We build packaging and handling machines and need an AC servo motor that drives their axes directly. We will take 5,000 a year. It is a middle-priced product: cost matters, but not at the expense of reliability.

1. Torque: 8 Nm continuous at stall, 5.7 Nm at 4,000 rpm and 28.3 Nm for 3 s. Top speed is 6,000 rpm.
2. Rotor inertia: at most 4 kg cm², because the axes index quickly.
3. Shaft loads at the middle of the shaft end: 1,050 N radial at 1,000 rpm, 660 N at 4,000 rpm, and 160 N of thrust either way.
4. Mounting: flange 100 mm square, four 9 mm holes on a 115 mm circle, centring collar 95 j6, 3.5 mm deep. Shaft end 19 k6 x 40 mm with a 6 mm key and an M6 end thread.
5. Room: 280 mm behind the mounting face and 100 mm above the shaft axis, cable plugs not counted. Apart from its terminals, the body stays within the flange's square. Mass at most 8.5 kg.
6. Drive: our drives run on 400 to 480 V and give 6.6 A continuously and 28.3 A for 3 s. They read 128 sine-cosine periods a turn, absolute position over 4,096 turns, and PTC winding thermistors. They also provide the safe stop. No holding brake is needed.
7. Cables: one power and one signal cable, both with M23 plugs. The fitter must be able to aim each outlet by hand over at least 240 degrees.
8. Surroundings: air up to 40 °C, no fan, on a steel wall of at least 250 x 250 x 10 mm. IP65 for the body and IP54 at the shaft.
9. Balance grade G2.5 at top speed, with half a key.
10. A second protective earth terminal, M4, near the flange.

## Design

## What the numbers ask for

Rated power is 5.7 Nm x 419 rad/s = 2.4 kW. The hard points are low inertia, heat without a fan, and a shaft load that overhangs the front bearing.

The bearing centres lie 20 and 182 mm behind the mounting face. The radial load acts 20 mm ahead of it, so 1,050 N becomes 1,050 x 202/162 = 1,310 N on the front bearing and 260 N on the rear one.

## Choices sized at the limits

| Question | Taken | Rejected | Why it loses |
|---|---|---|---|
| Rotor | 44 mm over the magnets, 108 mm long | 52 mm, 77 mm long for the same torque | Inertia of the active part rises by (52/44)², to 4.6 kg cm² in all |
| Stator core | One closed ring | Twelve segments | Twelve joints would decide the roundness around a 0.5 mm air gap |
| Coils of a phase | Four in parallel, 140 turns of 0.51 mm | Four in series, 35 turns of 1.02 mm | That wire would leave a 1.5 mm needle walls under 0.25 mm |
| Main housing | Extruded | Die-cast | 1° of draft over 166.5 mm costs 2.9 mm a side |
| Holding the stator | Shrunk and potted | Shrunk only | The grip fades when hot |

## Torque from a slim rotor

Eight poles face twelve teeth, with one coil on each tooth. Stall torque needs a shear of 8/(2π x 0.0225² x 0.108) = 23 kPa in the gap; peak torque needs 82 kPa. I estimate a back EMF of 75 V per 1,000 rpm, hence about 8.2 Nm at 6.6 A, and about 28 Nm at 28.3 A with the iron saturating. Both are to be tested with hot magnets, which lose about 0.1% of their flux per kelvin: if 75 V is the cold value, 80 K leave 7.5 Nm, and the core must grow longer.

Inertia adds up to 3.5 kg cm²: 1.7 for the core with the shaft inside it, 1.1 for the magnets, 0.3 for the balance rings and 0.4 for the rest.

Twelve slots and eight poles cog 24 times a turn, every 15°. Three magnet packs stepped by 5° cancel the main part of it. One lamination with three pairs of keyways gives all three positions.

At 6,000 rpm a 10.5 g magnet pulls outward with 0.0105 x 0.0205 x 628² = 85 N. A 0.25 mm glass bandage carries this at about 12 MPa, of the several hundred it bears.

## Getting the heat out

Each coil has about 3.1 ohm, so a phase has 0.77 ohm. Copper loss at stall is 3 x 6.6² x 0.77 = 101 W cold, and nearly 140 W warm. At 4,000 rpm the stator flux turns at 267 Hz, so its sheet is 0.35 mm; 0.5 mm sheet would double the eddy loss. The rotor's flux stands still in its iron, and 0.5 mm of a plainer grade serves there.

The core is shrunk 0.09 mm into aluminium. Aluminium outgrows steel by 0.001 mm per kelvin on 90 mm, so the grip is gone near 110 °C, about where I expect the housing to run. Epoxy potting therefore bonds the stator to the housing. Peak torque puts less than 0.1 MPa on its two bands of wall. It also carries heat from the coil ends.

## Shaft and bearings

A 6205 at the front is held by circlips on both rings and takes the thrust. A 6203 at the rear slides in its seat: with both ends fixed, 80 K of warming would force 0.14 mm of unequal growth into the bearings. A wave spring of 240 N, some 220 N warm, outweighs the 160 N thrust and 18 N of rotor weight, so the rotor never leaves its front stop. The 6203's 40 mm outside also passes the 45.5 mm stator bore, so the finished rotor goes in from the front.

The keyed shaft end is the weak section. Taken as a plain 15.5 mm circle at the inner end of the key seat, 15 mm from the radial load, it sees about 43 MPa in bending and 39 MPa in torsion, or some 80 MPa combined. With a notch factor of 2.5 that is 200 MPa, under the 250 MPa or so that C45 bears in alternating bending.

## Pieces and how 5,000 a year are made

| Piece | Material | Process | What the process asks |
|---|---|---|---|
| Front flange, rear housing, rear cover | Aluminium A380 | Die-cast, machined, painted | Draft, cored pockets, 0.5 mm stock on fits |
| Stator housing | Aluminium 6063-T6 | Extruded, sawn, bored, painted | One section from end to end |
| Stator sheets, 300 | M270-35A | Stamped, bonded | Bonding varnish on the strip |
| Rotor sheets, 216 | M400-50A | Stamped, bonded | A strip of its own |
| End insulators, 2 | PPS-GF40 | Moulded | Draft, hollow saddles |
| Slot liners and wedges, 12 each | PPSU | Extruded, cut | Constant section |
| Connection board | FR4 | Etched, drilled | Four copper layers |
| Shaft | Steel C45 | Turned, milled, ground | Reliefs at the ground shoulders |
| Balance rings, 2 | Brass C360 | Turned | Rim left whole for drilling |
| Cover gasket; labels | Silicone; PET | Die-cut | Flat outline |

Magnets, bearings, encoder, connectors, seals and fasteners are bought.

## Keeping water out

Radial O-rings of 1.5 mm cord, squeezed by 0.35 mm, seal both housing joints. The rear cover stands metal to metal on four pads, which set its gasket to 1.2 mm from 1.5 mm. At the shaft only the front bearing's own seals keep water out.

## Leads that turn with their outlets

Both M23 receptacles turn through 270° against a friction sleeve and a stop. The power plugs pass down through the swivel's neck. Phases and thermistors plug into sockets on the connection board; the earth lead is screwed to a lobe in the housing. The encoder leads stay behind the bearing wall, away from the phases.

The encoder sits in a 1:10 cone in the shaft, drawn in by one screw. A spring plate keeps its case from turning.

## Assembly and service

1. Wind the stator, solder on its board, drop it into the heated housing and pot it round a mandrel.
2. Fit the power connector, then plug in and earth its leads through the open rear end.
3. Screw on the rear housing with its spring and seals.
4. Build, magnetise and balance the rotor; fit the bearings and flange.
5. Guide the rotor in and tighten the eight flange screws.
6. Fit the signal connector, encoder and cover.

Four screws open the way to the encoder. Bearings need the motor off the machine, the encoder taken out and the rotor drawn out forward. A burnt stator is scrapped with its housing.

## Check against the brief

| Need | Verdict |
|---|---|
| 8, 5.7 and 28.3 Nm | To be tested in 40 °C air on the steel wall; copper estimated at 115 to 117 °C in continuous duty; missed for peaks from hot with the shaft held |
| 6,000 rpm | Missed on 400 V, where the back EMF stops it near 5,300 rpm unless the drive weakens the field; to be tested on 480 V |
| Inertia 4 kg cm² | Met, 3.5 calculated |
| Shaft loads | Strength met; bearing life below |
| Flange and shaft end | Met: 100 mm square, 9 mm holes on 115 mm, collar 95.00 x 3.5 mm; shaft 19.01 x 40 mm, 6 mm key, M6 |
| 280 mm behind the face | Met, 248 mm at most, with the signal outlet turned back |
| 100 mm above the axis | Met, 89.5 mm |
| Body within the flange | Met, 99.2 mm across, 0.4 mm more at the front edge of the rear housing; an outlet aimed sideways overhangs by up to 6 mm |
| 8.5 kg | Met, about 7.5 kg calculated |
| Drive signals | Met in 128 periods, 4,096 turns and PTCs; ask the buyer which RS-485 protocol the drives read |
| Outlets over 240° | 270° each alone; missed for some pairs, as power pointing back fouls signal pointing across |
| IP65 and IP54 | To be tested |
| G2.5 | To be tested; about 7 g mm allowed, corrected in the brass rings |
| Second earth | Met, M4 stud on the flange |
| Middle price | Not costed; needs quotes for 5,000 a year before release |

Weak spots, all of them open:

- **Peaks from hot.** Three seconds at 28.3 A warm the copper by about 25 K, to 117 + 25 = 142 °C. That would trip thermistors of 130 °C, so they are of 155 °C, which may trip 5 K early; the wire is class H. With the shaft held, one phase can take twice the heat and reach 117 + 50 = 167 °C, which can trip these too.
- **Front bearing.** At 660 N, 4,000 rpm and full outward thrust, the equivalent load is 0.56 x 823 + 1.6 x 400 = 1,100 N. With a 14 kN rating that gives about 8,600 h. Ask the buyer what life is needed, and work out the grease's in this heat; more hours take a 6305 in a wider hub.
- **Flange screws.** Their holes leave only 1.1 mm to the corner channels. Work out whether that wall bears the tightening; if not, the screws must move inward.
- **No shaft seal ring.** The motor should not stand shaft up under splashing oil. If the IP54 test fails, a 25 x 52 x 7 mm ring must go into the hub, ahead of the circlips.

Still to be done. None of it is in the model that follows, and all three points hold up its release, as do the open ones above:

1. **Peaks from hot:** test them, also with the shaft held. There 167 °C calls for thermistors of 180 °C, or a quarter more copper section in larger slots; work out how far above 117 °C one phase starts after holding 8 Nm. Test too whether encoder, plugs and connection board bear the longer overloads that 155 or 180 °C lets through.
2. **6,000 rpm on 400 V:** ask the buyer whether the drives weaken the field; if not, top speed needs the 480 V supply, once tested there. Fewer turns are no cure, since 8 Nm at 6.6 A needs 75 x 8/8.2 = 73 V per 1,000 rpm, or 438 V at top speed.
3. **Outlets:** ask the buyer which pairs of directions the machines use. Where power must point back and signal across its path, the two receptacles must swap sides, which moves the clash to the mirrored pairs; set far enough apart for a plug to pass, they would break the 280 mm.

design.py (build123d, millimetres) builds the pieces and their assembly, and ends with product, the parts list, where each made piece names the folder of its shop programs. Its other words: bodies: what moves as one, the first standing still; joins: how the copies of a body hold; joints: a tree, each at 0 in the pose drawn; holds_by: the pair that keeps a setting, or hand, or load; flexible: thin and springy; stops: copies that meet at the end of a range; cables: drawn only; order: each copy with the way it comes from, and how far; show: about six seconds of the product at work; stands: false if it is held, hung or bolted down; mounted: what a wall, door or bench holds; in_place: wound, tied or threaded where it sits; carries: the load of its use; yearly: how many are made in a year; spec: the ratings, loads, sizes and flows of such a product; drives: what moves each axis; tools: tool points with their payload. Part 1 of 3:

FILE: design.py
"""Three-phase servo motor, flange size 100, three stacks: 8 Nm at stall, 6,000 rpm, multiturn encoder, two swivelling M23 connectors.

Round pieces are built about their own z axis, which points to the motor's rear; their y is up. Stations (_AT) count from the mounting face.
"""

import math
from functools import cache

from build123d import *


# Body
FLANGE, LENGTH = 100, 240.5
AXIS_HEIGHT = FLANGE / 2
BODY, CROWN_R = 99.2, 200  # across the crowned sides
CHANNEL, CHANNEL_R, EDGE_R = 33, 7.5, 2  # corner channels clear the M8 mounting screws
HOUSING_AT, REAR_AT, GASKET_AT = 24, 190.5, 231.5
HOUSING_LENGTH, REAR_LENGTH = REAR_AT - HOUSING_AT, GASKET_AT - REAR_AT
SEAM = 0.3
STOCK, DRAFT, ROOM_DRAFT, CORE_DRAFT, CAST_R, POCKET_R = 0.5, 1, 1.5, 3, 1.5, 2  # die castings

# Spigots with radial O-rings
SPIGOT, SPIGOT_PLAY, LEAD_IN = 5.5, 0.06, 0.5
CORD, GROOVE_FROM, GROOVE_W, GROOVE_DEPTH = 1.5, 1.2, 2, 1.15
SEAT_DEPTH, REAR_SEAT_D = 12, 86
# One dowel at each joint, which finds its hole before the spigot enters
DOWEL, DOWEL_SUNK, DOWEL_TIGHT, DOWEL_DRILL, DOWEL_HOLE, DOWEL_ROOM = (4, 14), 7, 0.02, 3.8, 4.2, 7.5
FRONT_DOWEL, REAR_DOWEL = (23, -43.5), (27.5, -43.5)

# Threads and screws: size -> pitch, clearance hole; ISO 4762 head diameter, key
PITCH = {3: 0.5, 4: 0.7, 6: 1}
CLEARANCE = {3: 3.4, 4: 4.5}
HEAD, HEX_KEY = {3: 5.5, 4: 7}, {3: 2.5, 4: 3}
COUNTERBORE_D = 7.5

PLATE, PLATE_R = 14.5, 7.5
BOLT_CIRCLE, BOLT_HOLE = 115, 9
COLLAR_D, COLLAR = 95, 3.5
HOLLOW_D, HOLLOW_FLOOR = 85, 6
HUB_D, HUB_FACE = 62, 1
WEB, HUB_END, HUB_HOLE, FLANGE_ROOM_D = 3.5, 30.5, 45, 84.6
RIBS, RIB_W, RIB_END = 8, 3, 21
FLANGE_SCREW, FLANGE_SINK = (29.5, 43.5), 4.2
FLANGE_POCKET, CORNER_POCKET, DOWEL_POCKET = (20.3, 43.4), (29.3, 37.2), (16.7, -44.4)
POCKET_SIZE, POCKET_D, POCKET_SLANT, POCKET_FLOOR = (9.8, 4.2), 4.6, -20, 6
FLANGE_SCREW_LENGTH, HOUSING_THREAD = 30, 12
STUD_AT, STUD_SEAT, STUD_SEAT_D, STUD_PROUD = 9, 49.5, 10, 12.5
STUD_LENGTH, STUD_THREAD, STUD_BOSS = 18, 7, 8
WASHER, LOCK_WASHER, THIN_NUT, NUT = 0.8, 0.5, 2, 3.2

# Bearings 6205 and 6203: bore, outside, width, inner ring's shoulder
FRONT_BEARING, REAR_BEARING = (25, 52, 15, 33.6), (17, 40, 12, 24.4)
FRONT_BEARING_AT, REAR_BEARING_AT = 12.5, 176
K6, BEARING_PLAY = 0.01, 0.02  # a k6 diameter is so much over size
# DIN 472 and DIN 471: groove diameter, clip, groove width. Each groove's spare width lies under the bearing, so that its clip leaves no end float
BORE_CLIP, SHAFT_CLIP = (55, 2, 2.15), (23.9, 1.2, 1.3)
# The wave spring's 240 N keep the rotor on its front clip against the rated thrust of 160 N; its two turns are drawn as one, and 0.3 into its seats
SPRING_D, SPRING_BORE, SPRING_T, SPRING_WAVES, SPRING_PRELOAD = 39.4, 33, 0.8, 4, 0.3
CREEP_RING_AT = REAR_BEARING_AT + REAR_BEARING[2] / 2  # an O-ring keeps the sliding outer ring from turning in its warm seat

# Stator
CORE_AT, PACKS, PACK = 44, 3, 36
CORE = PACKS * PACK
CORE_END = CORE_AT + CORE
# The stator's flux alternates, so its sheet is thin and of a low-loss grade; bonding varnish lies between the sheets. The rotor's flux stands still in its iron
STATOR_SHEET, VARNISH, ROTOR_SHEET = 0.35, 0.01, 0.5
STACK_PITCH = STATOR_SHEET + VARNISH
STATOR_COUNT, ROTOR_COUNT = round(CORE / STACK_PITCH), round(CORE / ROTOR_SHEET)
STATOR_D, STATOR_BORE, SHRINK_FIT, HOUSING_BORE = 90, 45.5, 0.09, 85
TEETH, TOOTH_W, SLOT_MOUTH, SLOT_FROM, SLOT_TO, SLOT_R, SHOE_ANGLE = 12, 6.8, 2.4, 23.8, 40.3, 0.6, 80
TOOTH_PITCH = 360 / TEETH
PEG_R, PEG_D, PEG, PEG_PLAY, PEG_ANGLES = 41, 2, 3, 0.2, (90, 210, 330)
FLUTES, FLUTE = 6, (4, 0.8)  # in the core's back, for the resin
CAP_D, CAP_PLATE, CAP_WALL_D, CAP_WALL, CAP_DRAFT, CAP_LIP_D, CAP_LIP, SADDLE = 84.6, 1.5, 81.8, 12, 0.75, (46.2, 49.8), 8.5, 5
LINER_T, LINER_LIP, LINER_OUT = 0.5, 1.4, 3.5  # the liner stands out of the core and overlaps the insulator
LINER_LENGTH, LINER_R = CORE + 2 * LINER_OUT, SLOT_R - LINER_T
WEDGE_FROM, WEDGE_W, WEDGE_T, WEDGE_LENGTH = 24.55, 4.6, 0.6, CORE + 12
# The four coils of a phase lie in parallel, so the wire is thin: its copper fills 54% of a coil's 53 mm2, and a needle of 1.5 mm runs in the gap
COIL_FROM, COIL_TO, COIL_GAP, WIRE_D, TURNS = 25, 40, 2, 0.51, 140
TAIL_R, TAIL_ANGLE, TAIL_PROUD = 37.5, 4, 0.6
BOARD_D, BOARD_BORE, BOARD_T, TAIL_HOLE, LUG_W, LUG_ANGLES = 84, 48, 1.6, 0.8, 5, (60, 180, 270)
BOARD_AT = CORE_END + CAP_WALL
BOARD_TOP = BOARD_AT + BOARD_T
PTC, PTC_R, PTC_TEETH = (7, 3, 1.8), 31, (9, 10, 11)
# The potting's faces, its ring in a groove of the housing, and the collar that reaches over the bearing hub and shuts the leads off from the shaft
RESIN_FROM, RESIN_TO, LOCK_AT, LOCK_D, GUARD_D, GUARD_TO = 31.5, 167.3, 36, 91.5, (50, 54.4), 177
# A lobe in the housing's bore takes the earth screw; ahead of that it is bored down to a key, which clocks the stator by its board
LOBE_W, EARTH_R, LOBE_AT, CLOCK_AT, CLOCK_D = 9, 37.5, 171, BOARD_AT + 0.3, 82
LOBE_END, LUG_REACH, LUG_BARREL = REAR_AT - SEAT_DEPTH, 11, 3.6

# Keyed plugs of the power connector's leads: length, width, height. Each passes through the swivel's neck
PHASE_PLUG, PHASE_PITCH, PHASE_ANGLE, SOCKET_PIN_D, SOCKET_HOLE = (13.8, 5.4, 13), 4.2, 165, 1, 1.2
SENSOR_PLUG, SENSOR_PITCH, SENSOR_ANGLE, SENSOR_HOLE = (6, 3.6, 9), 2.5, 315, 4
SOCKET_R, SOCKET_WALL, SOCKET_FLOOR, PLUG_GRIP, LEAD_D = 32, 1.4, 3, 5, 2.2

# Rotor
POLES, ROTOR_D, MAGNET_T, MAGNET_ARC, MAGNET_LENGTH, GLUE, BANDAGE_T = 8, 38, 3, 38.5, 35.7, 0.03, 0.25
POLE_PITCH, MAGNET_D = 360 / POLES, ROTOR_D + 2 * MAGNET_T
POLE_RIB, SKEW = (2, 0.8), 5
KEYWAY_ANGLES = (3 * POLE_PITCH - SKEW, 0, 5 * POLE_PITCH + SKEW)  # each pack takes another pair of keyways, which steps its poles
RING_D, RING_T = 42, 6
ROTOR_KEY, ROTOR_KEY_SEAT, KEY_SIDES = (4, 104), 2.5, (0, 180)  # keys and keyways stand in opposite pairs, for balance

# Shaft: end 19 k6 x 40 with a DIN 6885 A key and a DIN 332 M6 centre hole
END_D, END, END_CHAMFER = 19, 40, 0.8
KEY, KEY_SEAT, KEY_FROM, KEY_TIGHT = (6, 30), 3.5, 5, 0.02
CENTRE_D, END_THREAD, END_HOLE = 9.6, 16, 21
SHOULDER_D, PACK_SEAT_D, RING_TIGHT, PACK_TIGHT, NECK_D, SHAFT_END = 31, 26, 0.06, 0.04, 22, 192
PACK_BORE = PACK_SEAT_D + RING_TIGHT - PACK_TIGHT
RELIEF_W, RELIEF = 2, 0.2
TAPER_D, TAPER, TAPER_DEPTH, TAPER_THREAD = 9.25, 0.1, 10, 19  # the encoder's 1:10 cone

# Rear housing
REAR_DRAFT = 0.75
DIE_LINE_AT, DIE_STEP = 215, 0.2  # a fine step runs round the casting
WALL_FROM, WALL_TO, WALL_HOLE = 1, 5, 31  # bearing wall
REAR_HUB_D, REAR_HUB, SPIGOT_BORE = 48, 15.5, 79
REAR_SCREW, REAR_SINK, REAR_SCREW_LENGTH = (42.3, 21), 10, 40
REAR_POCKET, REAR_POCKET_DEPTH = [(44.5, 15.5), (43.3, 28.5), (37, 28.5)], 28
ROOM_D, ROOM, ROOM_R = 85, (56, 85, 5), 3
BOSS_D, BOSS, SUPPORT_R = 8, 3, 29

# Rear cover
COVER_RIM, COVER_ARM, COVER_DOME_D, COVER_INSET, COVER_DRAFT = 2.8, 43, 88, 1.1, 8
COVER_SCREW = (42.5, 28.5)
COVER_WALL, COVER_SEAT_D, COVER_BORE, COVER_SCREW_LENGTH, COVER_THREAD = 3, 82, 75, 10, 8
GASKET_T, GASKET_GAP = 1.5, 1.2  # free, and squeezed until the pads under the cover's screws meet the housing
COVER_PAD_R, COVER_FOOT_D, COVER_SEAT_DEPTH = 2.5, 82.4, SPIGOT + LEAD_IN
COVER_AT = GASKET_AT + GASKET_GAP
COVER_HEIGHT, COVER_OUTSET = LENGTH - COVER_AT, -REAR_LENGTH * math.tan(math.radians(REAR_DRAFT))

# Encoder
ENCODER_D, ENCODER_LENGTH, ENCODER_SHAFT_D, SUPPORT_T, ENCODER_SCREW_AT = 36.5, 29, 12, 0.3, 215
SUPPORT_AT = REAR_AT + WALL_TO + BOSS
PLUG, PLUG_AT, PLUG_SUNK, PLUG_PITCH = (13, 4, 7), 222, 4, 1.25

# Connectors: M23 x 1, angled, on 25 mm bases
PAD, PAD_W, PAD_R, LEAD_WAY = 47.5, 27, 5, 13
POWER_AT, SIGNAL_AT, CONNECTOR_OFFSET = 175.5, 209, 14
POWER_HEADING, SIGNAL_HEADING, SWIVEL = 149, 243, 270
BASE, BASE_R, BASE_SCREWS, BASE_SEAT, BASE_TOP, BASE_COLLAR_D = 25, 2.5, 19.8, 5.5, 10.5, 23
BASE_HOLE, BASE_THREAD, BASE_SCREW_LENGTH, SEALING_WASHER = 3.2, 7.5, 10, 0.5
BASE_STOP_D, BASE_GASKET_T, BASE_GASKET_GAP = 20.5, 1, 0.8
LEAD_WAY_D, GROMMET_D, GROMMET_T, GROMMET_BORE, GROMMET_LENGTH = 16, 18, 1.5, 14.6, 10
NECK_BORE, STEM_D, SWIVEL_D, LEDGE, SLEEVE, STOP_LUG = 15, 17, 20, (1.2, 2.3), (3.7, 6.5), 20
NECK_GROOVES, NECK_TOP, NECK_KEY, HEAD_SCREW_AT, HEAD_SCREW = (7.3, 11.2), 17.6, 1.5, 15.4, (3, 3)
BUNDLE_D, BUNDLE_WALL, BUNDLE_LENGTH = 7.1, 0.4, 8  # the power leads in their sleeve
NOSE_HEIGHT, ELBOW_TOP, ELBOW_FRONT = 27.3, 42, 22.5
# The elbow's sections from back to front: place, width, bottom, top, corner radius
ELBOW_ROWS = [(-12.5, 15, 14.5, 39.2, 3), (-11.5, 20, 12.5, 40.8, 3), (-8.5, 24.5, 11, 41.6, 3.5), (-3, 26, 10.7, 41.6, 4), (4, 26, 10.7, 41.4, 5),
              (11, 26, 10.7, 41.2, 7.5), (17, 26.4, 10.8, 41, 11), (20.8, 26.4, 12, 40.7, 12.8), (ELBOW_FRONT, 25.4, 14.2, 40.2, 12.5)]
THREAD_D, SHELL_D, SHELL_FROM, INSERT_D, INSERT_FROM = 23, 21, 13, 18.6, 13
SHELL_FLATS, SHELL_LUGS = (30, 150, 270), (60, 120, 270)  # flats on the thread, and coding lugs in the power mouth
POWER_MOUTH, POWER_FACE, SIGNAL_MOUTH, SIGNAL_FACE = 40, 37.5, 37, 27
# The live pins end inside their wells, and the earth pin leads them by 2.5
POWER_PIN_D, SIGNAL_PIN_D, POWER_WELL_D, SMALL_WELL_D, LIVE_TIP, EARTH_TIP = 2, 1, 4, 2.2, 35.5, 38
# The crimp barrels lie 6 deep in chambers of the insert
WELL_FLOOR, BARREL_FROM, BARREL_TO, POWER_BARREL_D, SMALL_BARREL_D, PIN_TIGHT, EARTH_SPRING = 28.5, 19, 24, 3, 1.6, 0.04, (1.6, 0.6)

# Labels: blank polyester film
FILM = 0.1
RATING_AT, RATING = 150.5, (72, 32, 2)
WARNING_AT, WARNING_SIDE = 212, 22
EARTH_LABEL_AT, EARTH_LABEL_OFFSET, EARTH_LABEL_D = 7.5, 20, 12


def polar(r, angle):
    return r * math.cos(math.radians(angle)), r * math.sin(math.radians(angle))


def lean(height, angle):
    return height * math.tan(math.radians(angle))


def four(x, y):
    return [(x, y), (-x, y), (-x, -y), (x, -y)]


def eight(x, y):
    return four(x, y) + four(y, x)


FORWARD = Rot(0, 180, 0)
FLANGE_SCREWS = eight(*FLANGE_SCREW)
BOLT_HOLES = four(*polar(BOLT_CIRCLE / 2, 45))
REAR_SCREWS, COVER_SCREWS, BASE_HOLES = four(*REAR_SCREW), four(*COVER_SCREW), four(BASE_SCREWS / 2, BASE_SCREWS / 2)
SUPPORT_SCREWS, EARTH_SCREW = [(SUPPORT_R, 0), (-SUPPORT_R, 0)], (EARTH_R, 0)
TAILS = [[polar(TAIL_R, k * TOOTH_PITCH + side * TAIL_ANGLE) for side in (-1, 1)] for k in range(TEETH)]
PHASE_SOCKET, SENSOR_SOCKET = [Pos(*polar(SOCKET_R, angle)) * Rot(0, 0, angle + 90) for angle in (PHASE_ANGLE, SENSOR_ANGLE)]
PHASE_WAYS = [(k * PHASE_PITCH, 0) for k in (-1, 0, 1)]
PHASE_PADS = [tuple((PHASE_SOCKET * Pos(*way)).position)[:2] for way in PHASE_WAYS]
# Contact places as (across, up) from the connector's axis: earth, three phases, thermistor, and the unused brake pair
POWER_PINS = [(0, 0), *(polar(6, a) for a in (30, 90, 150))]
PTC_PINS, BRAKE_PLACES = [polar(6, a) for a in (205, 246)], [polar(6, a) for a in (294, 335)]
SIGNAL_PINS = [*(polar(6.2, 110 + 40 * k) for k in range(9)), *(polar(2.3, 90 + 120 * k) for k in range(3))]


def section(*points, round_at=(), radius=CAST_R):
    """A half section of (radius, z) points, to revolve; the corners numbered in round_at are rounded."""
    with BuildSketch(Plane.XZ) as half:
        Polygon(*points, align=None)
        if round_at:
            fillet([half.vertices().sort_by_distance((*points[k], 0))[0] for k in round_at], radius)
    return half.sketch


def sector(z, inner, outer, middle, angle):
    with BuildSketch(Plane.XY.offset(z)) as patch:
        Polygon((0, 0), *[polar(2 * outer, middle + k * angle / 2) for k in (-1, 0, 1)], align=None)
        Circle(outer, mode=Mode.INTERSECT)
        Circle(inner, mode=Mode.SUBTRACT)
    return patch.sketch


def drill_point(d):
    return lean(d / 2, 31)


def drilled_depth(size, thread):
    return thread + 3 * PITCH[size]


def tap_holes(plane, spots, size, thread):
    """Blind threads that run down from the plane, drilled three pitches deeper."""
    with Locations(plane), Locations(*spots):
        CounterBoreHole((size - PITCH[size]) / 2, size / 2, thread, drilled_depth(size, thread))


def holes(plane, spots, d, depth):
    with Locations(plane), Locations(*spots):
        Cylinder(d / 2, depth, align=(Align.CENTER, Align.CENTER, Align.MAX), mode=Mode.SUBTRACT)


def core_pins(spots, d, root, tip):
    """Tapered holes that pins of the die leave, d wide at their root."""
    length = abs(tip - root)
    with Locations(*[Pos(*spot, root) * Rot(0 if tip > root else 180, 0, 0) for spot in spots]):
        Cone(d / 2, d / 2 - lean(length, ROOM_DRAFT), length, align=(Align.CENTER, Align.CENTER, Align.MIN), mode=Mode.SUBTRACT)


def pocket_cores(corners, spigot_d, plane, depth):
    """Four three-cornered cores that stand on the plane round a spigot, one in each quarter."""
    with BuildPart() as cores:
        with BuildSketch(plane):
            Polygon(*corners, align=None)
            offset(amount=POCKET_R)
            Circle(spigot_d / 2 + 2 * STOCK, mode=Mode.SUBTRACT)
        extrude(amount=depth, taper=ROOM_DRAFT)
        fillet(cores.edges().group_by(Axis(plane.origin, plane.z_dir))[-1], 0.8)
        mirror(about=Plane.XZ)
        mirror(about=Plane.YZ)
    return cores.part


def facing_front(z):
    return Plane((0, 0, z), x_dir=(1, 0, 0), z_dir=(0, 0, -1))


def on_top(x, height, z):
    return Plane((x, height, z), x_dir=(1, 0, 0), z_dir=(0, 1, 0))


def body_outline(outset=0):
    """The body's section: four crowned sides and four corner channels."""
    radius, channel, centre = CROWN_R + outset, CHANNEL + outset, BODY / 2 - CROWN_R
    corner = (centre + math.sqrt(2 * radius**2 - centre**2)) / 2  # where two crowns meet
    with BuildSketch() as outline:
        with BuildLine():
            corners = four(corner, corner)
            for start, end in zip(corners, corners[1:] + corners[:1]):
                RadiusArc(start, end, -radius)
        make_face()
        with Locations(*four(channel + BODY / 4, channel + BODY / 4)):
            RectangleRounded(BODY / 2, BODY / 2, CHANNEL_R - outset, mode=Mode.SUBTRACT)
        fillet([v for v in outline.vertices() if max(abs(v.X), abs(v.Y)) > corner], EDGE_R + outset)
    return outline.sketch


def drafted(outline, z, height, angle, edge=0):
    """A prism that stands at z and narrows upward by its draft; edge rounds its top."""
    with BuildPart() as prism:
        extrude(Pos(0, 0, z) * outline, height, dir=(0, 0, 1))
        draft(prism.faces().filter_by(Axis.Z, reverse=True), Plane.XY.offset(z), angle)
        if edge:
            fillet(prism.edges().group_by(Axis.Z)[-1], edge)
    return prism.part


def spigot_cut(seat_d, face, way, grooved=True):
    """What the lathe takes round a spigot that stands from the face at z along way: its seat, O-ring groove and lead-in."""
    r, root, far = (seat_d - SPIGOT_PLAY) / 2, seat_d / 2 - GROOVE_DEPTH, FLANGE
    groove = [(r, GROOVE_FROM), (root, GROOVE_FROM), (root, GROOVE_FROM + GROOVE_W), (r, GROOVE_FROM + GROOVE_W)] if grooved else []
    outline = [(far, 0), (r, 0), *groove, (r, SPIGOT - LEAD_IN), (r - LEAD_IN, SPIGOT), (seat_d / 2 - 6, SPIGOT), (seat_d / 2 - 6, SPIGOT + 1), (far, SPIGOT + 1)]
    return section(*[(x, face + way * z) for x, z in outline])


def seat_cut(d, face, way, depth):
    """A bored seat with a lead-in, from the face at z along way."""
    outline = [(0, -1), (d / 2 + LEAD_IN, -1), (d / 2 + LEAD_IN, 0), (d / 2, 2 * LEAD_IN), (d / 2, depth), (0, depth)]
    return section(*[(x, face + way * z) for x, z in outline])


def connector_pad(x, z):
    """The milled flat for a connector's base, with the way for its leads, the grommet's seat and four M3 threads."""
    top = on_top(x, PAD, z)
    with BuildSketch(top) as flat:
        with Locations((math.copysign(PAD_R, x), 0)):  # it runs out of the crown on the outer side
            RectangleRounded(PAD_W + 2 * PAD_R, PAD_W, PAD_R)
    extrude(flat.sketch, FLANGE / 2 - PAD, mode=Mode.SUBTRACT)
    holes(top, [(0, 0)], LEAD_WAY_D, LEAD_WAY)
    holes(top, [(0, 0)], GROMMET_D, GROMMET_T)
    tap_holes(top, BASE_HOLES, 3, BASE_THREAD)


# ---------------------------------------------------------------- housing

@cache
def flange_casting():
    front, back = -COLLAR - STOCK, HOUSING_AT + SPIGOT + STOCK
    bore, shoulder, web = FRONT_BEARING[1] / 2 - STOCK, FRONT_BEARING_AT + FRONT_BEARING[2] - STOCK, HOLLOW_FLOOR + WEB
    with BuildPart() as casting:
        with BuildSketch(Plane.XY.offset(-STOCK)):
            RectangleRounded(FLANGE, FLANGE, PLATE_R)
        extrude(amount=PLATE + STOCK, taper=DRAFT)
        add(drafted(body_outline(), PLATE, HOUSING_AT - PLATE + STOCK, DRAFT))
        with BuildSketch(facing_front(-STOCK)):
            Circle(COLLAR_D / 2 + STOCK)
        extrude(amount=COLLAR, taper=CORE_DRAFT)
        with BuildSketch(Plane.XY.offset(HOUSING_AT + STOCK)):
            Circle(STATOR_D / 2 + STOCK + 0.2)
        extrude(amount=SPIGOT, taper=CORE_DRAFT)
        with BuildSketch(Plane.XY.offset(back)):
            Circle(HUB_D / 2)
        extrude(amount=HUB_END - back)
        # Ring-shaped hollow and cored hub bore
        revolve(section((HOLLOW_D / 2, front), (HOLLOW_D / 2 - lean(HOLLOW_FLOOR - front, ROOM_DRAFT), HOLLOW_FLOOR),
                        (HUB_D / 2 + lean(HOLLOW_FLOOR - HUB_FACE, CORE_DRAFT), HOLLOW_FLOOR), (HUB_D / 2, HUB_FACE - STOCK), (bore, HUB_FACE - STOCK),
                        (bore - lean(shoulder, DRAFT), shoulder), (HUB_HOLE / 2 - STOCK, shoulder), (HUB_HOLE / 2 - STOCK - 0.2, HUB_END), (0, HUB_END), (0, front),
                        round_at=(1, 2)), mode=Mode.SUBTRACT)
        # Room behind the web, with ribs and a boss for the earth stud
        revolve(section((FLANGE_ROOM_D / 2, HUB_END), (FLANGE_ROOM_D / 2 - lean(HUB_END - web, ROOM_DRAFT), web), (HUB_D / 2, web),
                        (HUB_D / 2 - lean(HUB_END - web, ROOM_DRAFT), HUB_END), round_at=(1, 2)), mode=Mode.SUBTRACT)
        with BuildSketch(Plane.XY.offset(web)):
            with PolarLocations((FLANGE_ROOM_D + HUB_D) / 4, RIBS, 180 / RIBS):
                Rectangle((FLANGE_ROOM_D - HUB_D) / 2 + 4, RIB_W)
        extrude(amount=RIB_END - web, taper=2)
        with BuildSketch(Plane.XY.offset(web)):
            with Locations((0, FLANGE_ROOM_D / 2 - 1)):
                SlotOverall(12, STUD_BOSS, rotation=90)
        extrude(amount=WEB, taper=CORE_DRAFT)
        # Cored leads for the mounting, screw and dowel holes
        core_pins(BOLT_HOLES, BOLT_HOLE - SEAM, -STOCK, PLATE)
        core_pins(FLANGE_SCREWS, COUNTERBORE_D - STOCK, -STOCK, FLANGE_SINK - STOCK)
        core_pins(FLANGE_SCREWS, CLEARANCE[4] - STOCK, FLANGE_SINK - STOCK, PLATE)
        core_pins([FRONT_DOWEL], DOWEL_HOLE - STOCK, HOUSING_AT + STOCK, HOUSING_AT - 2 * DOWEL_ROOM)
        # Pockets lighten the lobes and leave walls of 2; the screws and the dowel stand in bosses between them
        core_pins([*eight(*CORNER_POCKET), DOWEL_POCKET], POCKET_D, back, POCKET_FLOOR)
        with BuildSketch(Plane.XY.offset(HOUSING_AT + STOCK)) as pockets:
            with Locations(FLANGE_POCKET):
                SlotOverall(*POCKET_SIZE, rotation=POCKET_SLANT)
            for normal in ((1, 0, 0), (0, 1, 0), (1, 1, 0)):
                mirror(about=Plane((0, 0, 0), z_dir=normal))
            add(pockets.faces().sort_by_distance((*FRONT_DOWEL, 0))[0], mode=Mode.SUBTRACT)
        extrude(amount=POCKET_FLOOR - HOUSING_AT - STOCK, taper=ROOM_DRAFT, mode=Mode.SUBTRACT)
    return casting.part


def make_front_flange():
    bore, clip = (FRONT_BEARING[1] + BEARING_PLAY) / 2, FRONT_BEARING_AT - BORE_CLIP[1]
    shoulder = FRONT_BEARING_AT + FRONT_BEARING[2]
    with BuildPart() as flange:
        add(flange_casting())
        # Mounting face, centring collar, hub face and bearing seat with its circlip groove
        revolve(section((FLANGE, 0), (COLLAR_D / 2, 0), (COLLAR_D / 2, LEAD_IN - COLLAR), (COLLAR_D / 2 - LEAD_IN, -COLLAR), (HUB_D / 2 + 3, -COLLAR),
                        (HUB_D / 2 + 3, HUB_FACE), (bore + SEAM, HUB_FACE), (bore, HUB_FACE + SEAM), (bore, clip), (BORE_CLIP[0] / 2, clip),
                        (BORE_CLIP[0] / 2, clip + BORE_CLIP[2]), (bore, clip + BORE_CLIP[2]), (bore, shoulder), (HUB_HOLE / 2, shoulder), (HUB_HOLE / 2, HUB_END),
                        (0, HUB_END), (0, -2 * COLLAR), (FLANGE, -2 * COLLAR)), mode=Mode.SUBTRACT)
        revolve(spigot_cut(STATOR_D, HOUSING_AT, 1), mode=Mode.SUBTRACT)
        holes(facing_front(0), BOLT_HOLES, BOLT_HOLE, PLATE)
        with Locations(facing_front(0)), Locations(*FLANGE_SCREWS):
            CounterBoreHole(CLEARANCE[4] / 2, COUNTERBORE_D / 2, FLANGE_SINK, HOUSING_AT)
        holes(Plane.XY.offset(HOUSING_AT), [FRONT_DOWEL], DOWEL_HOLE, DOWEL_ROOM)
        # Bare seat and thread for the earth stud
        holes(on_top(0, STUD_SEAT + 1, STUD_AT), [(0, 0)], STUD_SEAT_D, 1)
        tap_holes(on_top(0, STUD_SEAT, STUD_AT), [(0, 0)], 4, STUD_THREAD)
    return flange.part


def housing_section():
    """The extrusion: the body's outline round a bore with one lobe."""
    with BuildSketch() as outline:
        add(body_outline())
        Circle(HOUSING_BORE / 2, mode=Mode.SUBTRACT)
        with Locations(EARTH_SCREW):
            Circle(LOBE_W / 2)
            Rectangle(LOBE_W, LOBE_W, align=(Align.MIN, Align.CENTER))
        fillet([v for v in outline.vertices() if abs(math.hypot(v.X, v.Y) - HOUSING_BORE / 2) < 0.01 and abs(v.Y) > 1], 0.6)
    return outline.sketch


@cache
def make_stator_housing():
    shoulder, lobe_end = CORE_END - HOUSING_AT, LOBE_END - HOUSING_AT
    with BuildPart() as housing:
        extrude(housing_section(), HOUSING_LENGTH)
        # Stator seat with a relief at its shoulder and a groove for the resin, the lobe's two steps, and the rear housing's seat
        revolve(seat_cut(STATOR_D, 0, 1, shoulder), mode=Mode.SUBTRACT)
        for station, d, width in ((CORE_END, STATOR_D + 2 * RELIEF, RELIEF_W), (LOCK_AT + RELIEF_W, LOCK_D, RELIEF_W), (CLOCK_AT, HOUSING_BORE, CORE), (LOBE_AT, CLOCK_D, CORE)):
            holes(Plane.XY.offset(station - HOUSING_AT), [(0, 0)], d, width)
        revolve(seat_cut(REAR_SEAT_D, HOUSING_LENGTH, -1, SEAT_DEPTH), mode=Mode.SUBTRACT)
        tap_holes(facing_front(0), FLANGE_SCREWS, 4, HOUSING_THREAD)
        tap_holes(Plane.XY.offset(HOUSING_LENGTH), REAR_SCREWS, 4, HOUSING_THREAD)
        connector_pad(CONNECTOR_OFFSET, POWER_AT - HOUSING_AT)
        # Thread for the earth screw, and reamed holes for the dowels
        holes(Plane.XY.offset(lobe_end), [EARTH_SCREW], 4, LOBE_END - LOBE_AT)
        with Locations(Pos(*FRONT_DOWEL) * FORWARD, Pos(*REAR_DOWEL, HOUSING_LENGTH)):
            CounterBoreHole(DOWEL_DRILL / 2, (DOWEL[0] - DOWEL_TIGHT) / 2, DOWEL_SUNK, DOWEL_SUNK + 1)
    return housing.part


def room_outline(outset=0):
    """The encoder's room: round at the sides, square above and below, with a rib at each screw to centre the cover."""
    with BuildSketch() as outline:
        Circle(ROOM_D / 2 + outset)
        RectangleRounded(ROOM[0] + 2 * outset, ROOM[1] + 2 * outset, ROOM[2] + outset)
        with Locations(*[Vector(spot).normalized() * ROOM_D / 2 for spot in REAR_SCREWS]):
            Circle(BOSS_D / 2 - outset, mode=Mode.SUBTRACT)
        fillet([v for v in outline.vertices() if abs(math.hypot(v.X, v.Y) - ROOM_D / 2 - outset) < 0.01], ROOM_R)
    return outline.sketch


def rear_cores():
    return pocket_cores(REAR_POCKET, REAR_SEAT_D, Plane.XY.offset(-STOCK), REAR_POCKET_DEPTH)


@cache
def rear_casting():
    tip, end, seat = -SPIGOT - STOCK, REAR_LENGTH + STOCK, REAR_BEARING[1] / 2 - STOCK
    hub = -REAR_HUB - STOCK
    with BuildPart() as casting:
        add(drafted(body_outline(), -STOCK, REAR_LENGTH + 2 * STOCK, REAR_DRAFT))
        add(drafted(body_outline(DIE_STEP), -STOCK, DIE_LINE_AT - REAR_AT + STOCK, REAR_DRAFT))
        with BuildSketch(facing_front(-STOCK)):
            Circle(REAR_SEAT_D / 2 + STOCK + 0.2)
        extrude(amount=SPIGOT, taper=CORE_DRAFT)
        with BuildSketch(facing_front(tip)):
            Circle(REAR_HUB_D / 2 + 1)
        extrude(amount=tip - hub)
        # Front: the trough round the bearing hub, and the hub's cored bore
        revolve(section((SPIGOT_BORE / 2 + lean(WALL_FROM - hub, CORE_DRAFT), hub), (SPIGOT_BORE / 2, WALL_FROM),
                        (REAR_HUB_D / 2 + lean(WALL_FROM - hub, 2), WALL_FROM), (REAR_HUB_D / 2, hub), round_at=(1, 2)), mode=Mode.SUBTRACT)
        revolve(section((0, hub), (seat, hub), (seat - lean(REAR_HUB, ROOM_DRAFT), -STOCK), (WALL_HOLE / 2 - STOCK, -STOCK),
                        (WALL_HOLE / 2 - STOCK - 0.3, WALL_TO), (0, WALL_TO)), mode=Mode.SUBTRACT)
        add(rear_cores(), mode=Mode.SUBTRACT)
        # Rear: the encoder's room and cored counterbores
        add(Pos(0, 0, end) * FORWARD * drafted(room_outline(), 0, end - WALL_TO, ROOM_DRAFT, CAST_R), mode=Mode.SUBTRACT)
        core_pins(REAR_SCREWS, COUNTERBORE_D - STOCK, end, end - REAR_SINK)
        with BuildSketch(Plane.XY.offset(WALL_TO)):
            with Locations(*SUPPORT_SCREWS):
                Circle(BOSS_D / 2 + STOCK)
        extrude(amount=BOSS + STOCK, taper=5)
    return casting.part


def make_rear_housing():
    seat = (REAR_BEARING[1] + BEARING_PLAY) / 2
    with BuildPart() as housing:
        add(rear_casting())
        # Spigot and sliding seat of the rear bearing
        revolve(spigot_cut(REAR_SEAT_D, 0, -1), mode=Mode.SUBTRACT)
        revolve(section((0, -REAR_HUB - 1), (REAR_HUB_D / 2 + 2, -REAR_HUB - 1), (REAR_HUB_D / 2 + 2, -REAR_HUB), (seat + LEAD_IN, -REAR_HUB),
                        (seat, 2 * LEAD_IN - REAR_HUB), (seat, 0), (WALL_HOLE / 2, 0), (WALL_HOLE / 2, WALL_TO), (0, WALL_TO)), mode=Mode.SUBTRACT)
        holes(Plane.XY.offset(CREEP_RING_AT - REAR_AT + GROOVE_W / 2), [(0, 0)], REAR_BEARING[1] + 2 * GROOVE_DEPTH, GROOVE_W)
        holes(Plane.XY.offset(DOWEL_ROOM), [REAR_DOWEL], DOWEL_HOLE, DOWEL_ROOM)
        # Rear face and the cover's seat
        holes(Plane.XY.offset(REAR_LENGTH + 1), [(0, 0)], 2 * FLANGE, 1)
        revolve(seat_cut(COVER_SEAT_D, REAR_LENGTH, -1, COVER_SEAT_DEPTH), mode=Mode.SUBTRACT)
        with Locations(Plane.XY.offset(REAR_LENGTH)), Locations(*REAR_SCREWS):
            CounterBoreHole(CLEARANCE[4] / 2, COUNTERBORE_D / 2, REAR_SINK, REAR_LENGTH)
        tap_holes(Plane.XY.offset(REAR_LENGTH), COVER_SCREWS, 3, COVER_THREAD)
        # Faced and tapped bosses for the torque support
        holes(Plane.XY.offset(WALL_TO + BOSS + 1), SUPPORT_SCREWS, BOSS_D + 2, 1)
        holes(Plane.XY.offset(WALL_TO + BOSS), SUPPORT_SCREWS, 3, WALL_TO + BOSS - WALL_FROM)
        connector_pad(-CONNECTOR_OFFSET, SIGNAL_AT - REAR_AT)
    return housing.part


def cover_ears(outset=0):
    """The corner round each of the cover's screws, where a pad takes the gasket's place."""
    size = FLANGE / 4
    with BuildSketch() as ears:
        with Locations(*four(*[v - COVER_PAD_R + size / 2 for v in COVER_SCREW])):
            RectangleRounded(size + 2 * outset, size + 2 * outset, COVER_PAD_R + outset)
    return ears.sketch


@cache
def cover_casting():
    tip, ceiling = -GASKET_GAP - SPIGOT - STOCK, COVER_HEIGHT - COVER_WALL
    with BuildPart() as casting:
        add(drafted(body_outline(COVER_OUTSET), -STOCK, COVER_RIM + STOCK, 2, 0.8))
        # The raised middle leaves the corners free for the screws
        with BuildSketch(mode=Mode.PRIVATE) as raised:
            Circle(COVER_DOME_D / 2)
            Rectangle(FLANGE, COVER_ARM)
            Rectangle(COVER_ARM, FLANGE)
            add(body_outline(COVER_OUTSET - COVER_INSET), mode=Mode.INTERSECT)
            fillet([v for v in raised.vertices() if abs(min(abs(v.X), abs(v.Y)) - COVER_ARM / 2) < 0.01], 3)
        add(drafted(raised.sketch, COVER_RIM, COVER_HEIGHT - COVER_RIM, COVER_DRAFT, CAST_R))
        # Pads, spigot and hollow
        with BuildSketch(facing_front(-STOCK)):
            add(body_outline(COVER_OUTSET))
            add(cover_ears(STOCK), mode=Mode.INTERSECT)
        extrude(amount=GASKET_GAP, taper=CORE_DRAFT)
        with BuildSketch(facing_front(-STOCK)):
            Circle(COVER_SEAT_D / 2 + STOCK + 0.2)
        extrude(amount=GASKET_GAP + SPIGOT, taper=CORE_DRAFT)
        revolve(section((0, tip), (COVER_BORE / 2 + lean(ceiling - tip, CORE_DRAFT), tip), (COVER_BORE / 2, ceiling), (0, ceiling), round_at=(2,)), mode=Mode.SUBTRACT)
    return casting.part


def make_rear_cover():
    with BuildPart() as cover:
        add(cover_casting())
        revolve(spigot_cut(COVER_SEAT_D, -GASKET_GAP, -1, grooved=False), mode=Mode.SUBTRACT)
        # The gasket's seat is milled between the spigot's foot and the pads
        with BuildSketch():
            Circle(FLANGE)
            Circle(COVER_FOOT_D / 2, mode=Mode.SUBTRACT)
            add(cover_ears(), mode=Mode.SUBTRACT)
        extrude(amount=-GASKET_GAP, mode=Mode.SUBTRACT)
        holes(Plane.XY.offset(COVER_RIM), COVER_SCREWS, CLEARANCE[3], COVER_RIM + GASKET_GAP)
    return cover.part


def gasket_outline():
    with BuildSketch() as outline:
        add(body_outline(COVER_OUTSET - 0.1))
        add(room_outline(SEAM), mode=Mode.SUBTRACT)
        Circle(COVER_SEAT_D / 2 + SEAM, mode=Mode.SUBTRACT)
        add(cover_ears(SEAM), mode=Mode.SUBTRACT)
    return outline.sketch


def make_cover_gasket():
    with BuildPart() as gasket:
        extrude(gasket_outline(), GASKET_T)
    return gasket.part


def label(outline):
    """A film that follows the crown of a side; x runs along the motor, z away from it."""
    with BuildPart() as film:
        with BuildSketch(Plane.YZ):
            with Locations((0, -CROWN_R)):
                Circle(CROWN_R + FILM)
                Circle(CROWN_R, mode=Mode.SUBTRACT)
        extrude(amount=FLANGE, both=True)
        extrude(outline, 5, both=True, mode=Mode.INTERSECT)
    return film.part


def rating_outline():
    with BuildSketch() as outline:
        RectangleRounded(*RATING)
    return outline.sketch


def warning_outline():
    with BuildSketch() as outline:
        Triangle(a=WARNING_SIDE, b=WARNING_SIDE, c=WARNING_SIDE, align=Align.CENTER)
        fillet(outline.vertices(), 0.8)
    return outline.sketch


def make_rating_label():
    return label(rating_outline())


def make_warning_label():
    return label(warning_outline())


def make_earth_label():
    with BuildPart() as film:
        Cylinder(EARTH_LABEL_D / 2, FILM, align=(Align.CENTER, Align.CENTER, Align.MIN))
    return film.part


# ---------------------------------------------------------------- stator

def slot_side(inset=0):
    """One side of a slot whose middle is the x axis: the points at its mouth, at the shoe's root and at its bottom."""
    half, shoe = math.radians(TOOTH_PITCH / 2), math.radians(SHOE_ANGLE)
    flank = lambda x: x * math.tan(half) - (TOOTH_W / 2 + inset) / math.cos(half)
    mouth = SLOT_FROM + inset / math.sin(shoe)
    root = (mouth * math.tan(shoe) - SLOT_MOUTH / 2 + flank(0)) / (math.tan(shoe) - math.tan(half))
    return [(mouth, SLOT_MOUTH / 2), (root, flank(root)), (SLOT_TO - inset, flank(SLOT_TO - inset))]


def slot_outline():
    side = [(STATOR_BORE / 2 - 1, SLOT_MOUTH / 2), *slot_side()]
    with BuildSketch() as slot:
        Polygon(*[(x, -y) for x, y in side], *side[::-1], align=None)
        fillet(slot.vertices().filter_by_position(Axis.X, SLOT_FROM + 0.1, SLOT_TO), SLOT_R)
    return slot.sketch


def flutes():
    with BuildSketch() as notches:
        with PolarLocations(STATOR_D / 2, FLUTES):
            RectangleRounded(2 * FLUTE[1], FLUTE[0], 0.3)
    return notches.sketch


def make_stator_lamination():
    with BuildPart() as lamination:
        with BuildSketch():
            Circle((STATOR_D + SHRINK_FIT) / 2)
            Circle(STATOR_BORE / 2, mode=Mode.SUBTRACT)
            with PolarLocations(0, TEETH, TOOTH_PITCH / 2):
                add(slot_outline(), mode=Mode.SUBTRACT)
            with Locations(*[polar(PEG_R, a) for a in PEG_ANGLES]):
                Circle(PEG_D / 2, mode=Mode.SUBTRACT)
            add(flutes(), mode=Mode.SUBTRACT)
        extrude(amount=STATOR_SHEET)
    return lamination.part


def saddle_cores():
    """The saddles are hollow underneath."""
    with BuildPart() as cores:
        with BuildSketch():
            with PolarLocations((COIL_FROM + COIL_TO) / 2, TEETH):
                RectangleRounded(COIL_TO - COIL_FROM - 2 * CAP_PLATE, TOOTH_W - 2 * CAP_PLATE, 0.8)
        extrude(amount=SADDLE - CAP_PLATE, taper=DRAFT)
    return cores.part


@cache
def make_end_insulator():
    lip, wall, rim = [d / 2 for d in CAP_LIP_D], CAP_WALL_D / 2, CAP_D / 2
    with BuildPart() as cap:
        # Star plate with inner lips, and a saddle on each tooth that backs the liners and lifts the wire over their ends
        revolve(section((lip[0], 0), (wall, 0), (wall, CAP_PLATE), (lip[1], CAP_PLATE), (lip[1] - lean(CAP_LIP, DRAFT), CAP_LIP), (lip[0] + lean(CAP_LIP, DRAFT), CAP_LIP)))
        with BuildSketch(*[Plane.YZ.rotated((0, 0, k * TOOTH_PITCH)).offset(lip[1] - 0.6) for k in range(TEETH)]) as saddle:
            Rectangle(TOOTH_W + LINER_T, SADDLE, align=(Align.CENTER, Align.MIN))
            fillet(saddle.vertices().group_by(Axis.Y)[-1], SADDLE - LINER_OUT)
        extrude(amount=wall - lip[1] + 1)
        with BuildSketch():
            with PolarLocations(0, TEETH, TOOTH_PITCH / 2):
                add(slot_outline())
        extrude(amount=CAP_LIP, taper=-CAP_DRAFT, mode=Mode.SUBTRACT)
        add(saddle_cores(), mode=Mode.SUBTRACT)
        # The outer wall carries the board
        top = wall + lean(CAP_WALL, CAP_DRAFT), rim - lean(CAP_WALL, CAP_DRAFT)
        revolve(section((wall, 0), (rim, 0), (top[1], CAP_WALL), (top[0], CAP_WALL), (wall, CAP_PLATE)))
        # Pegs enter the core; unevenly spaced lugs let the board on in one way only
        with BuildSketch():
            with Locations(*[polar(PEG_R, a) for a in PEG_ANGLES]):
                Circle((PEG_D - PEG_PLAY) / 2)
        extrude(amount=-PEG)
        chamfer(cap.edges().group_by(Axis.Z)[0], 0.3)
        for angle in LUG_ANGLES:
            extrude(sector(CAP_WALL, *top, angle, math.degrees(LUG_W / rim)), BOARD_T)
    return cap.part


def liner_path():
    """The corners of the liner's inner face, from one lip round the slot to the other."""
    mouth, root, bottom = slot_side(LINER_T)
    lip = polar(LINER_LIP, SHOE_ANGLE)
    side = [(root[0] - lip[0], root[1] - lip[1]), root, bottom]
    return [*[(x, -y) for x, y in side], *side[::-1]]


def make_slot_liner():
    with BuildPart() as liner:
        with BuildSketch():
            with BuildLine():
                FilletPolyline(*liner_path(), radius=LINER_R)
                offset(amount=LINER_T, side=Side.RIGHT)
            make_face()
        extrude(amount=LINER_LENGTH)
    return liner.part


def wedge_outline():
    """A T: its head shuts the slot's mouth, and its web stands between the two phases."""
    with BuildSketch() as outline:
        with Locations((WEDGE_FROM, 0)):
            RectangleRounded(WEDGE_T, WEDGE_W, 0.2, align=(Align.MIN, Align.CENTER))
            Rectangle(SLOT_TO - LINER_T - WEDGE_FROM, WEDGE_T, align=(Align.MIN, Align.CENTER))
    return outline.sketch


def make_slot_wedge():
    with BuildPart() as wedge:
        extrude(wedge_outline(), WEDGE_LENGTH)
    return wedge.part


def coil_build(radius):
    """How thick the turns lie on the tooth at that radius."""
    return lean(radius, TOOTH_PITCH / 2) - COIL_GAP / 2 / math.cos(math.radians(TOOTH_PITCH / 2)) - TOOTH_W / 2 - LINER_T


COIL_EYE = (TOOTH_W + 2 * LINER_T, CORE + 2 * SADDLE, SADDLE - LINER_OUT)  # width, length, corner radius


@cache
def coil_body():
    width, length, corner = COIL_EYE
    with BuildPart() as coil:
        for radius in (COIL_FROM, COIL_TO):
            with BuildSketch(Plane.YZ.offset(radius)):
                RectangleRounded(width + 2 * coil_build(radius), length + 2 * coil_build(radius), corner + coil_build(radius))
        loft(ruled=True)
        with BuildSketch():
            RegularPolygon(SLOT_TO - LINER_T, TEETH, major_radius=False)
        extrude(amount=length, both=True, mode=Mode.INTERSECT)
        # Start and end of the wire rise through the board
        with BuildSketch(Plane.XY.offset(length / 2)):
            with Locations(*TAILS[0]):
                Circle(WIRE_D / 2)
        extrude(amount=CAP_WALL - SADDLE + BOARD_T + TAIL_PROUD)
    return coil.part


def make_coil():
    with BuildPart() as coil:
        add(coil_body())
        with BuildSketch(Plane.YZ):
            RectangleRounded(*COIL_EYE)
        extrude(amount=STATOR_D, mode=Mode.SUBTRACT)
    return coil.part


def board_outline():
    with BuildSketch() as outline:
        Circle(BOARD_D / 2)
        # Notches for the insulator's lugs and for the housing's key
        with Locations(*[Rot(0, 0, a) * Pos(BOARD_D / 2, 0) for a in LUG_ANGLES]):
            RectangleRounded(BOARD_D - CAP_WALL_D + 0.2, LUG_W + 1, 0.6, mode=Mode.SUBTRACT)
        with Locations((BOARD_D / 2, 0)):
            RectangleRounded(BOARD_D - CLOCK_D + 2, LOBE_W + 2, 0.6, mode=Mode.SUBTRACT)
        Circle(BOARD_BORE / 2, mode=Mode.SUBTRACT)
        with Locations(SENSOR_SOCKET):
            Circle(SENSOR_HOLE / 2, mode=Mode.SUBTRACT)
    return outline.sketch


def make_connection_board():
    with BuildPart() as board:
        extrude(board_outline(), BOARD_T)
        holes(Plane.XY.offset(BOARD_T), [spot for pair in TAILS for spot in pair], TAIL_HOLE, BOARD_T)
        holes(Plane.XY.offset(BOARD_T), PHASE_PADS, SOCKET_HOLE, BOARD_T)
    return board.part


def plug_outline(plane, size, tight=0):
    with BuildSketch(plane) as outline:
        RectangleRounded(size[0] - tight, size[1] - tight, 1.2)
        with Locations((size[0] / 6, size[1] / 2)):
            Rectangle(1.5, 1.6)  # polarising rib
    return outline.sketch


def keyed_plug(size):
    with BuildPart() as plug:
        extrude(plug_outline(Plane.XY, size), size[2])
    return plug.part


def keyed_socket(size):
    with BuildPart() as socket:
        with BuildSketch():
            RectangleRounded(size[0] + 2 * SOCKET_WALL, size[1] + 2 * SOCKET_WALL, 0.8)
        extrude(amount=SOCKET_FLOOR + size[2] - PLUG_GRIP)
        extrude(plug_outline(Plane.XY.offset(SOCKET_FLOOR), size, PIN_TIGHT), size[2], mode=Mode.SUBTRACT)
    return socket.part


def make_phase_socket():
    with BuildPart() as socket:
        add(keyed_socket(PHASE_PLUG))
        with Locations(*PHASE_WAYS):
            Cylinder(SOCKET_PIN_D / 2, BOARD_T + TAIL_PROUD, align=(Align.CENTER, Align.CENTER, Align.MAX))
    return socket.part


def make_phase_plug():
    return keyed_plug(PHASE_PLUG)


def make_sensor_socket():
    return keyed_socket(SENSOR_PLUG)


def make_sensor_plug():
    return keyed_plug(SENSOR_PLUG)


def make_thermistor():
    with BuildPart() as bead:
        Box(*PTC, align=(Align.CENTER, Align.CENTER, Align.MIN))
        fillet(bead.edges().filter_by(Axis.X).group_by(Axis.Z)[-1], 1)
    return bead.part


# Places on the stator, by station
INSULATORS = [Pos(0, 0, CORE_AT) * FORWARD, Pos(0, 0, CORE_END)]
SLOTS = [Rot(0, 0, (k + 0.5) * TOOTH_PITCH) for k in range(TEETH)]
COIL_PLACES = [Pos(0, 0, CORE_AT + CORE / 2) * Rot(0, 0, k * TOOTH_PITCH) for k in range(TEETH)]

WEDGES = [Pos(0, 0, CORE_AT + (CORE - WEDGE_LENGTH) / 2) * slot for slot in SLOTS]
THERMISTORS = [Rot(0, 0, k * TOOTH_PITCH) * Pos(PTC_R, 0, CORE_END + SADDLE + coil_build(PTC_R)) * Rot(0, -TOOTH_PITCH / 2, 0) for k in PTC_TEETH]
SOCKETS = [Pos(0, 0, BOARD_TOP) * place for place in (PHASE_SOCKET, SENSOR_SOCKET)]


def make_potting():
    """Cast under vacuum in the housing, round a mandrel."""
    bore, seat, guard = STATOR_BORE / 2, STATOR_D / 2, [d / 2 for d in GUARD_D]
    with BuildPart() as resin:
        revolve(section((bore, RESIN_FROM), (seat, RESIN_FROM), (seat, LOCK_AT), (LOCK_D / 2, LOCK_AT), (LOCK_D / 2, LOCK_AT + RELIEF_W), (seat, LOCK_AT + RELIEF_W),
                        (seat, CORE_END), (HOUSING_BORE / 2, CORE_END), (HOUSING_BORE / 2, RESIN_TO), (guard[1], RESIN_TO), (guard[1] - SEAM, GUARD_TO),
                        (guard[0] + SEAM, GUARD_TO), (guard[0], RESIN_TO), (bore, RESIN_TO)))
        # It runs from end to end in the flutes and between the coils
        for outside, inside, beyond in ((STATOR_D + SHRINK_FIT, 0, 0), (CAP_WALL_D + 1, CAP_LIP_D[0] + 1, LINER_OUT)):
            with BuildSketch(Plane.XY.offset(CORE_AT - beyond)):
                Circle(outside / 2)
                if inside:
                    Circle(inside / 2, mode=Mode.SUBTRACT)
                add(flutes(), mode=Mode.SUBTRACT)
                with Locations(*SLOTS):
                    Rectangle(SLOT_TO - LINER_T, COIL_GAP, align=(Align.MIN, Align.CENTER), mode=Mode.SUBTRACT)
            extrude(amount=CORE + 2 * beyond, mode=Mode.SUBTRACT)
        for piece, places in ((make_end_insulator(), INSULATORS), (coil_body(), COIL_PLACES), (make_slot_wedge(), WEDGES), (make_thermistor(), THERMISTORS),
                              (make_phase_socket(), SOCKETS[:1]), (make_sensor_socket(), SOCKETS[1:]), (make_stator_housing(), [Pos(0, 0, HOUSING_AT)])):
            with Locations(*places):
                add(piece, mode=Mode.SUBTRACT)
        extrude(Pos(0, 0, BOARD_AT) * board_outline(), BOARD_T, mode=Mode.SUBTRACT)
    return resin.part


# ---------------------------------------------------------------- rotor

# The shaft's steps from front to rear: diameter, and where each ends
SHAFT_STEPS = [(END_D + K6, 0), (FRONT_BEARING[0] + K6, FRONT_BEARING_AT + FRONT_BEARING[2]), (SHOULDER_D, CORE_AT - RING_T),
               (PACK_SEAT_D + RING_TIGHT, CORE_END + RING_T + 1), (NECK_D, REAR_BEARING_AT), (REAR_BEARING[0] + K6, SHAFT_END)]
KEY_AT, ROTOR_KEY_AT = KEY_FROM + KEY[1] / 2 - END, CORE_AT + CORE / 2


def shaft_grooves():
    """Grinding reliefs at the shoulders and the circlip's groove: root diameter, from, width."""
    front, rear = SHAFT_STEPS[:2], [(SHAFT_STEPS[k][0], SHAFT_STEPS[k - 1][1]) for k in (3, 5)]
    return [*((round(d - 2 * RELIEF, 1), z - RELIEF_W, RELIEF_W) for d, z in front), *((round(d - 2 * RELIEF, 1), z, RELIEF_W) for d, z in rear),
            (SHAFT_CLIP[0], FRONT_BEARING_AT - SHAFT_CLIP[1], SHAFT_CLIP[2])]


def make_shaft():
    with BuildPart() as shaft:
        start = -END
        for d, end in SHAFT_STEPS:
            with BuildSketch(Plane.XY.offset(start)):
                Circle(d / 2)
            extrude(amount=end - start)
            start = end
        rims = lambda d, z: [e for e in shaft.edges().filter_by(GeomType.CIRCLE) if abs(e.radius - d / 2) < 0.1 and abs(e.arc_center.Z - z) < 0.1]
        chamfer(rims(END_D, -END), END_CHAMFER)
        chamfer([*rims(SHAFT_STEPS[1][0], 0), *rims(*SHAFT_STEPS[3]), *rims(*SHAFT_STEPS[5])], LEAD_IN)
        for d, z, width in shaft_grooves():
            revolve(section((d / 2, z), (SHOULDER_D, z), (SHOULDER_D, z + width), (d / 2, z + width)), mode=Mode.SUBTRACT)
        # Centre hole with its M6 thread
        revolve(section((0, -END), (CENTRE_D / 2, -END), (0, lean(CENTRE_D / 2, 60) - END)), mode=Mode.SUBTRACT)
        with Locations(facing_front(-END)):
            CounterBoreHole((6 - PITCH[6]) / 2, 3, END_THREAD, END_HOLE)
        # Cone and M4 thread for the encoder
        small = (TAPER_D - TAPER * TAPER_DEPTH) / 2
        revolve(section((0, SHAFT_END), (TAPER_D / 2, SHAFT_END), (small, SHAFT_END - TAPER_DEPTH), (0, SHAFT_END - TAPER_DEPTH)), mode=Mode.SUBTRACT)
        tap_holes(Plane.XY.offset(SHAFT_END), [(0, 0)], 4, TAPER_THREAD)
        rotor_seats = [(ROTOR_KEY, PACK_SEAT_D / 2 - ROTOR_KEY_SEAT, ROTOR_KEY_AT, side) for side in KEY_SIDES]
        for (width, length), floor, middle, side in ((KEY, END_D / 2 - KEY_SEAT, KEY_AT, 0), *rotor_seats):
            with BuildSketch(Plane.YZ.rotated((0, 0, side)).offset(floor)):
                with Locations((0, middle)):
                    SlotOverall(length, width - KEY_TIGHT, rotation=90)
            extrude(amount=width, mode=Mode.SUBTRACT)
    return shaft.part


def parallel_key(width, length):
    with BuildPart() as key:
        with BuildSketch(Plane.YZ):
            SlotOverall(length, width, rotation=90)
        extrude(amount=width)
        chamfer(key.edges().group_by(Axis.X)[0] + key.edges().group_by(Axis.X)[-1], 0.25)
    return key.part


def make_shaft_key():
    return parallel_key(*KEY)


def make_rotor_key():
    return parallel_key(*ROTOR_KEY)


def keyways():
    floor = PACK_SEAT_D / 2 - ROTOR_KEY_SEAT + ROTOR_KEY[0] + 0.3
    with BuildSketch() as notches:
        with Locations(*[Rot(0, 0, a + side) * Pos(floor - 2, 0) for a in KEYWAY_ANGLES for side in KEY_SIDES]):
            RectangleRounded(4, ROTOR_KEY[0] + 0.05, 0.3)
    return notches.sketch


def make_rotor_lamination():
    with BuildPart() as lamination:
        with BuildSketch():
            Circle(ROTOR_D / 2)
            with PolarLocations(ROTOR_D / 2, POLES, POLE_PITCH / 2):
                RectangleRounded(2 * POLE_RIB[1], POLE_RIB[0], 0.3)
            Circle(PACK_BORE / 2, mode=Mode.SUBTRACT)
            add(keyways(), mode=Mode.SUBTRACT)
        extrude(amount=ROTOR_SHEET)
    return lamination.part


def make_magnet():
    with BuildPart() as magnet:
        with BuildSketch(Plane.XZ.rotated((0, 0, -MAGNET_ARC / 2))):
            with Locations((ROTOR_D / 2 + GLUE, (PACK - MAGNET_LENGTH) / 2)):
                Rectangle(MAGNET_T - GLUE, MAGNET_LENGTH, align=Align.MIN)
        revolve(revolution_arc=MAGNET_ARC)
    return magnet.part


def ring(outside, bore, length, edge=0):
    with BuildPart() as part:
        with BuildSketch():
            Circle(outside / 2)
            Circle(bore / 2, mode=Mode.SUBTRACT)
        extrude(amount=length)
        if edge:
            chamfer(part.edges().filter_by(GeomType.CIRCLE), edge)
    return part.part


def make_bandage():
    return ring(MAGNET_D + 2 * BANDAGE_T, MAGNET_D, CORE)


def make_balance_ring():
    """Shrunk on warm. The balancing machine drills its rim as each rotor needs, 11 g mm to a hole of 4 x 6; the holes are left out"""
    return ring(RING_D, PACK_SEAT_D, RING_T, SEAM)


# ---------------------------------------------------------------- bearings, clips and seals

def ball_path(bore, outside, width, play=0, mode=Mode.ADD):
    with Locations((0, 0, width / 2)):
        Torus((bore + outside) / 4, 0.145 * (outside - bore) + play, mode=mode)


def inner_ring(bore, outside, width, shoulder):
    with BuildPart() as part:
        add(ring(shoulder, bore, width))
        chamfer(part.edges().filter_by(GeomType.CIRCLE).group_by(SortBy.RADIUS)[0], 0.3)
        ball_path(bore, outside, width, BEARING_PLAY, Mode.SUBTRACT)
    return part.part


def outer_ring(bore, outside, width, shoulder):
    with BuildPart() as part:
        add(ring(outside, shoulder + 0.4, width))
        chamfer(part.edges().filter_by(GeomType.CIRCLE).group_by(SortBy.RADIUS)[-1], 0.3)
        for plane in (facing_front(0), Plane.XY.offset(width)):
            holes(plane, [(0, 0)], outside + bore - shoulder, 0.3)
        ball_path(bore, outside, width)
    return part.part


def make_front_inner_ring():
    return inner_ring(*FRONT_BEARING)


def make_front_outer_ring():
    return outer_ring(*FRONT_BEARING)


def make_rear_inner_ring():
    return inner_ring(*REAR_BEARING)


def make_rear_outer_ring():
    return outer_ring(*REAR_BEARING)


def make_bore_circlip():
    r = BORE_CLIP[0] / 2
    with BuildPart() as clip:
        with BuildSketch():
            Circle(r)
            with Locations((0, 0.9)):
                Circle(r - 3.8, mode=Mode.SUBTRACT)
            with PolarLocations(r - 4.4, 2, 76, 28, endpoint=True):
                Circle(3.1)
                Circle(1.25, mode=Mode.SUBTRACT)
            Polygon((0, 0), polar(2 * r, 83), polar(2 * r, 97), align=None, mode=Mode.SUBTRACT)
        extrude(amount=BORE_CLIP[1])
    return clip.part


def make_shaft_circlip():
    r = SHAFT_CLIP[0] / 2
    with BuildPart() as clip:
        with BuildSketch():
            with Locations((0, -0.6)):
                Circle(r + 2.4)
            with PolarLocations(r + 2.2, 2, 77, 26, endpoint=True):
                Circle(2.3)
                Circle(1, mode=Mode.SUBTRACT)
            Circle(r, mode=Mode.SUBTRACT)
            Polygon((0, 0), polar(2 * r, 86), polar(2 * r, 94), align=None, mode=Mode.SUBTRACT)
        extrude(amount=SHAFT_CLIP[1])
    return clip.part
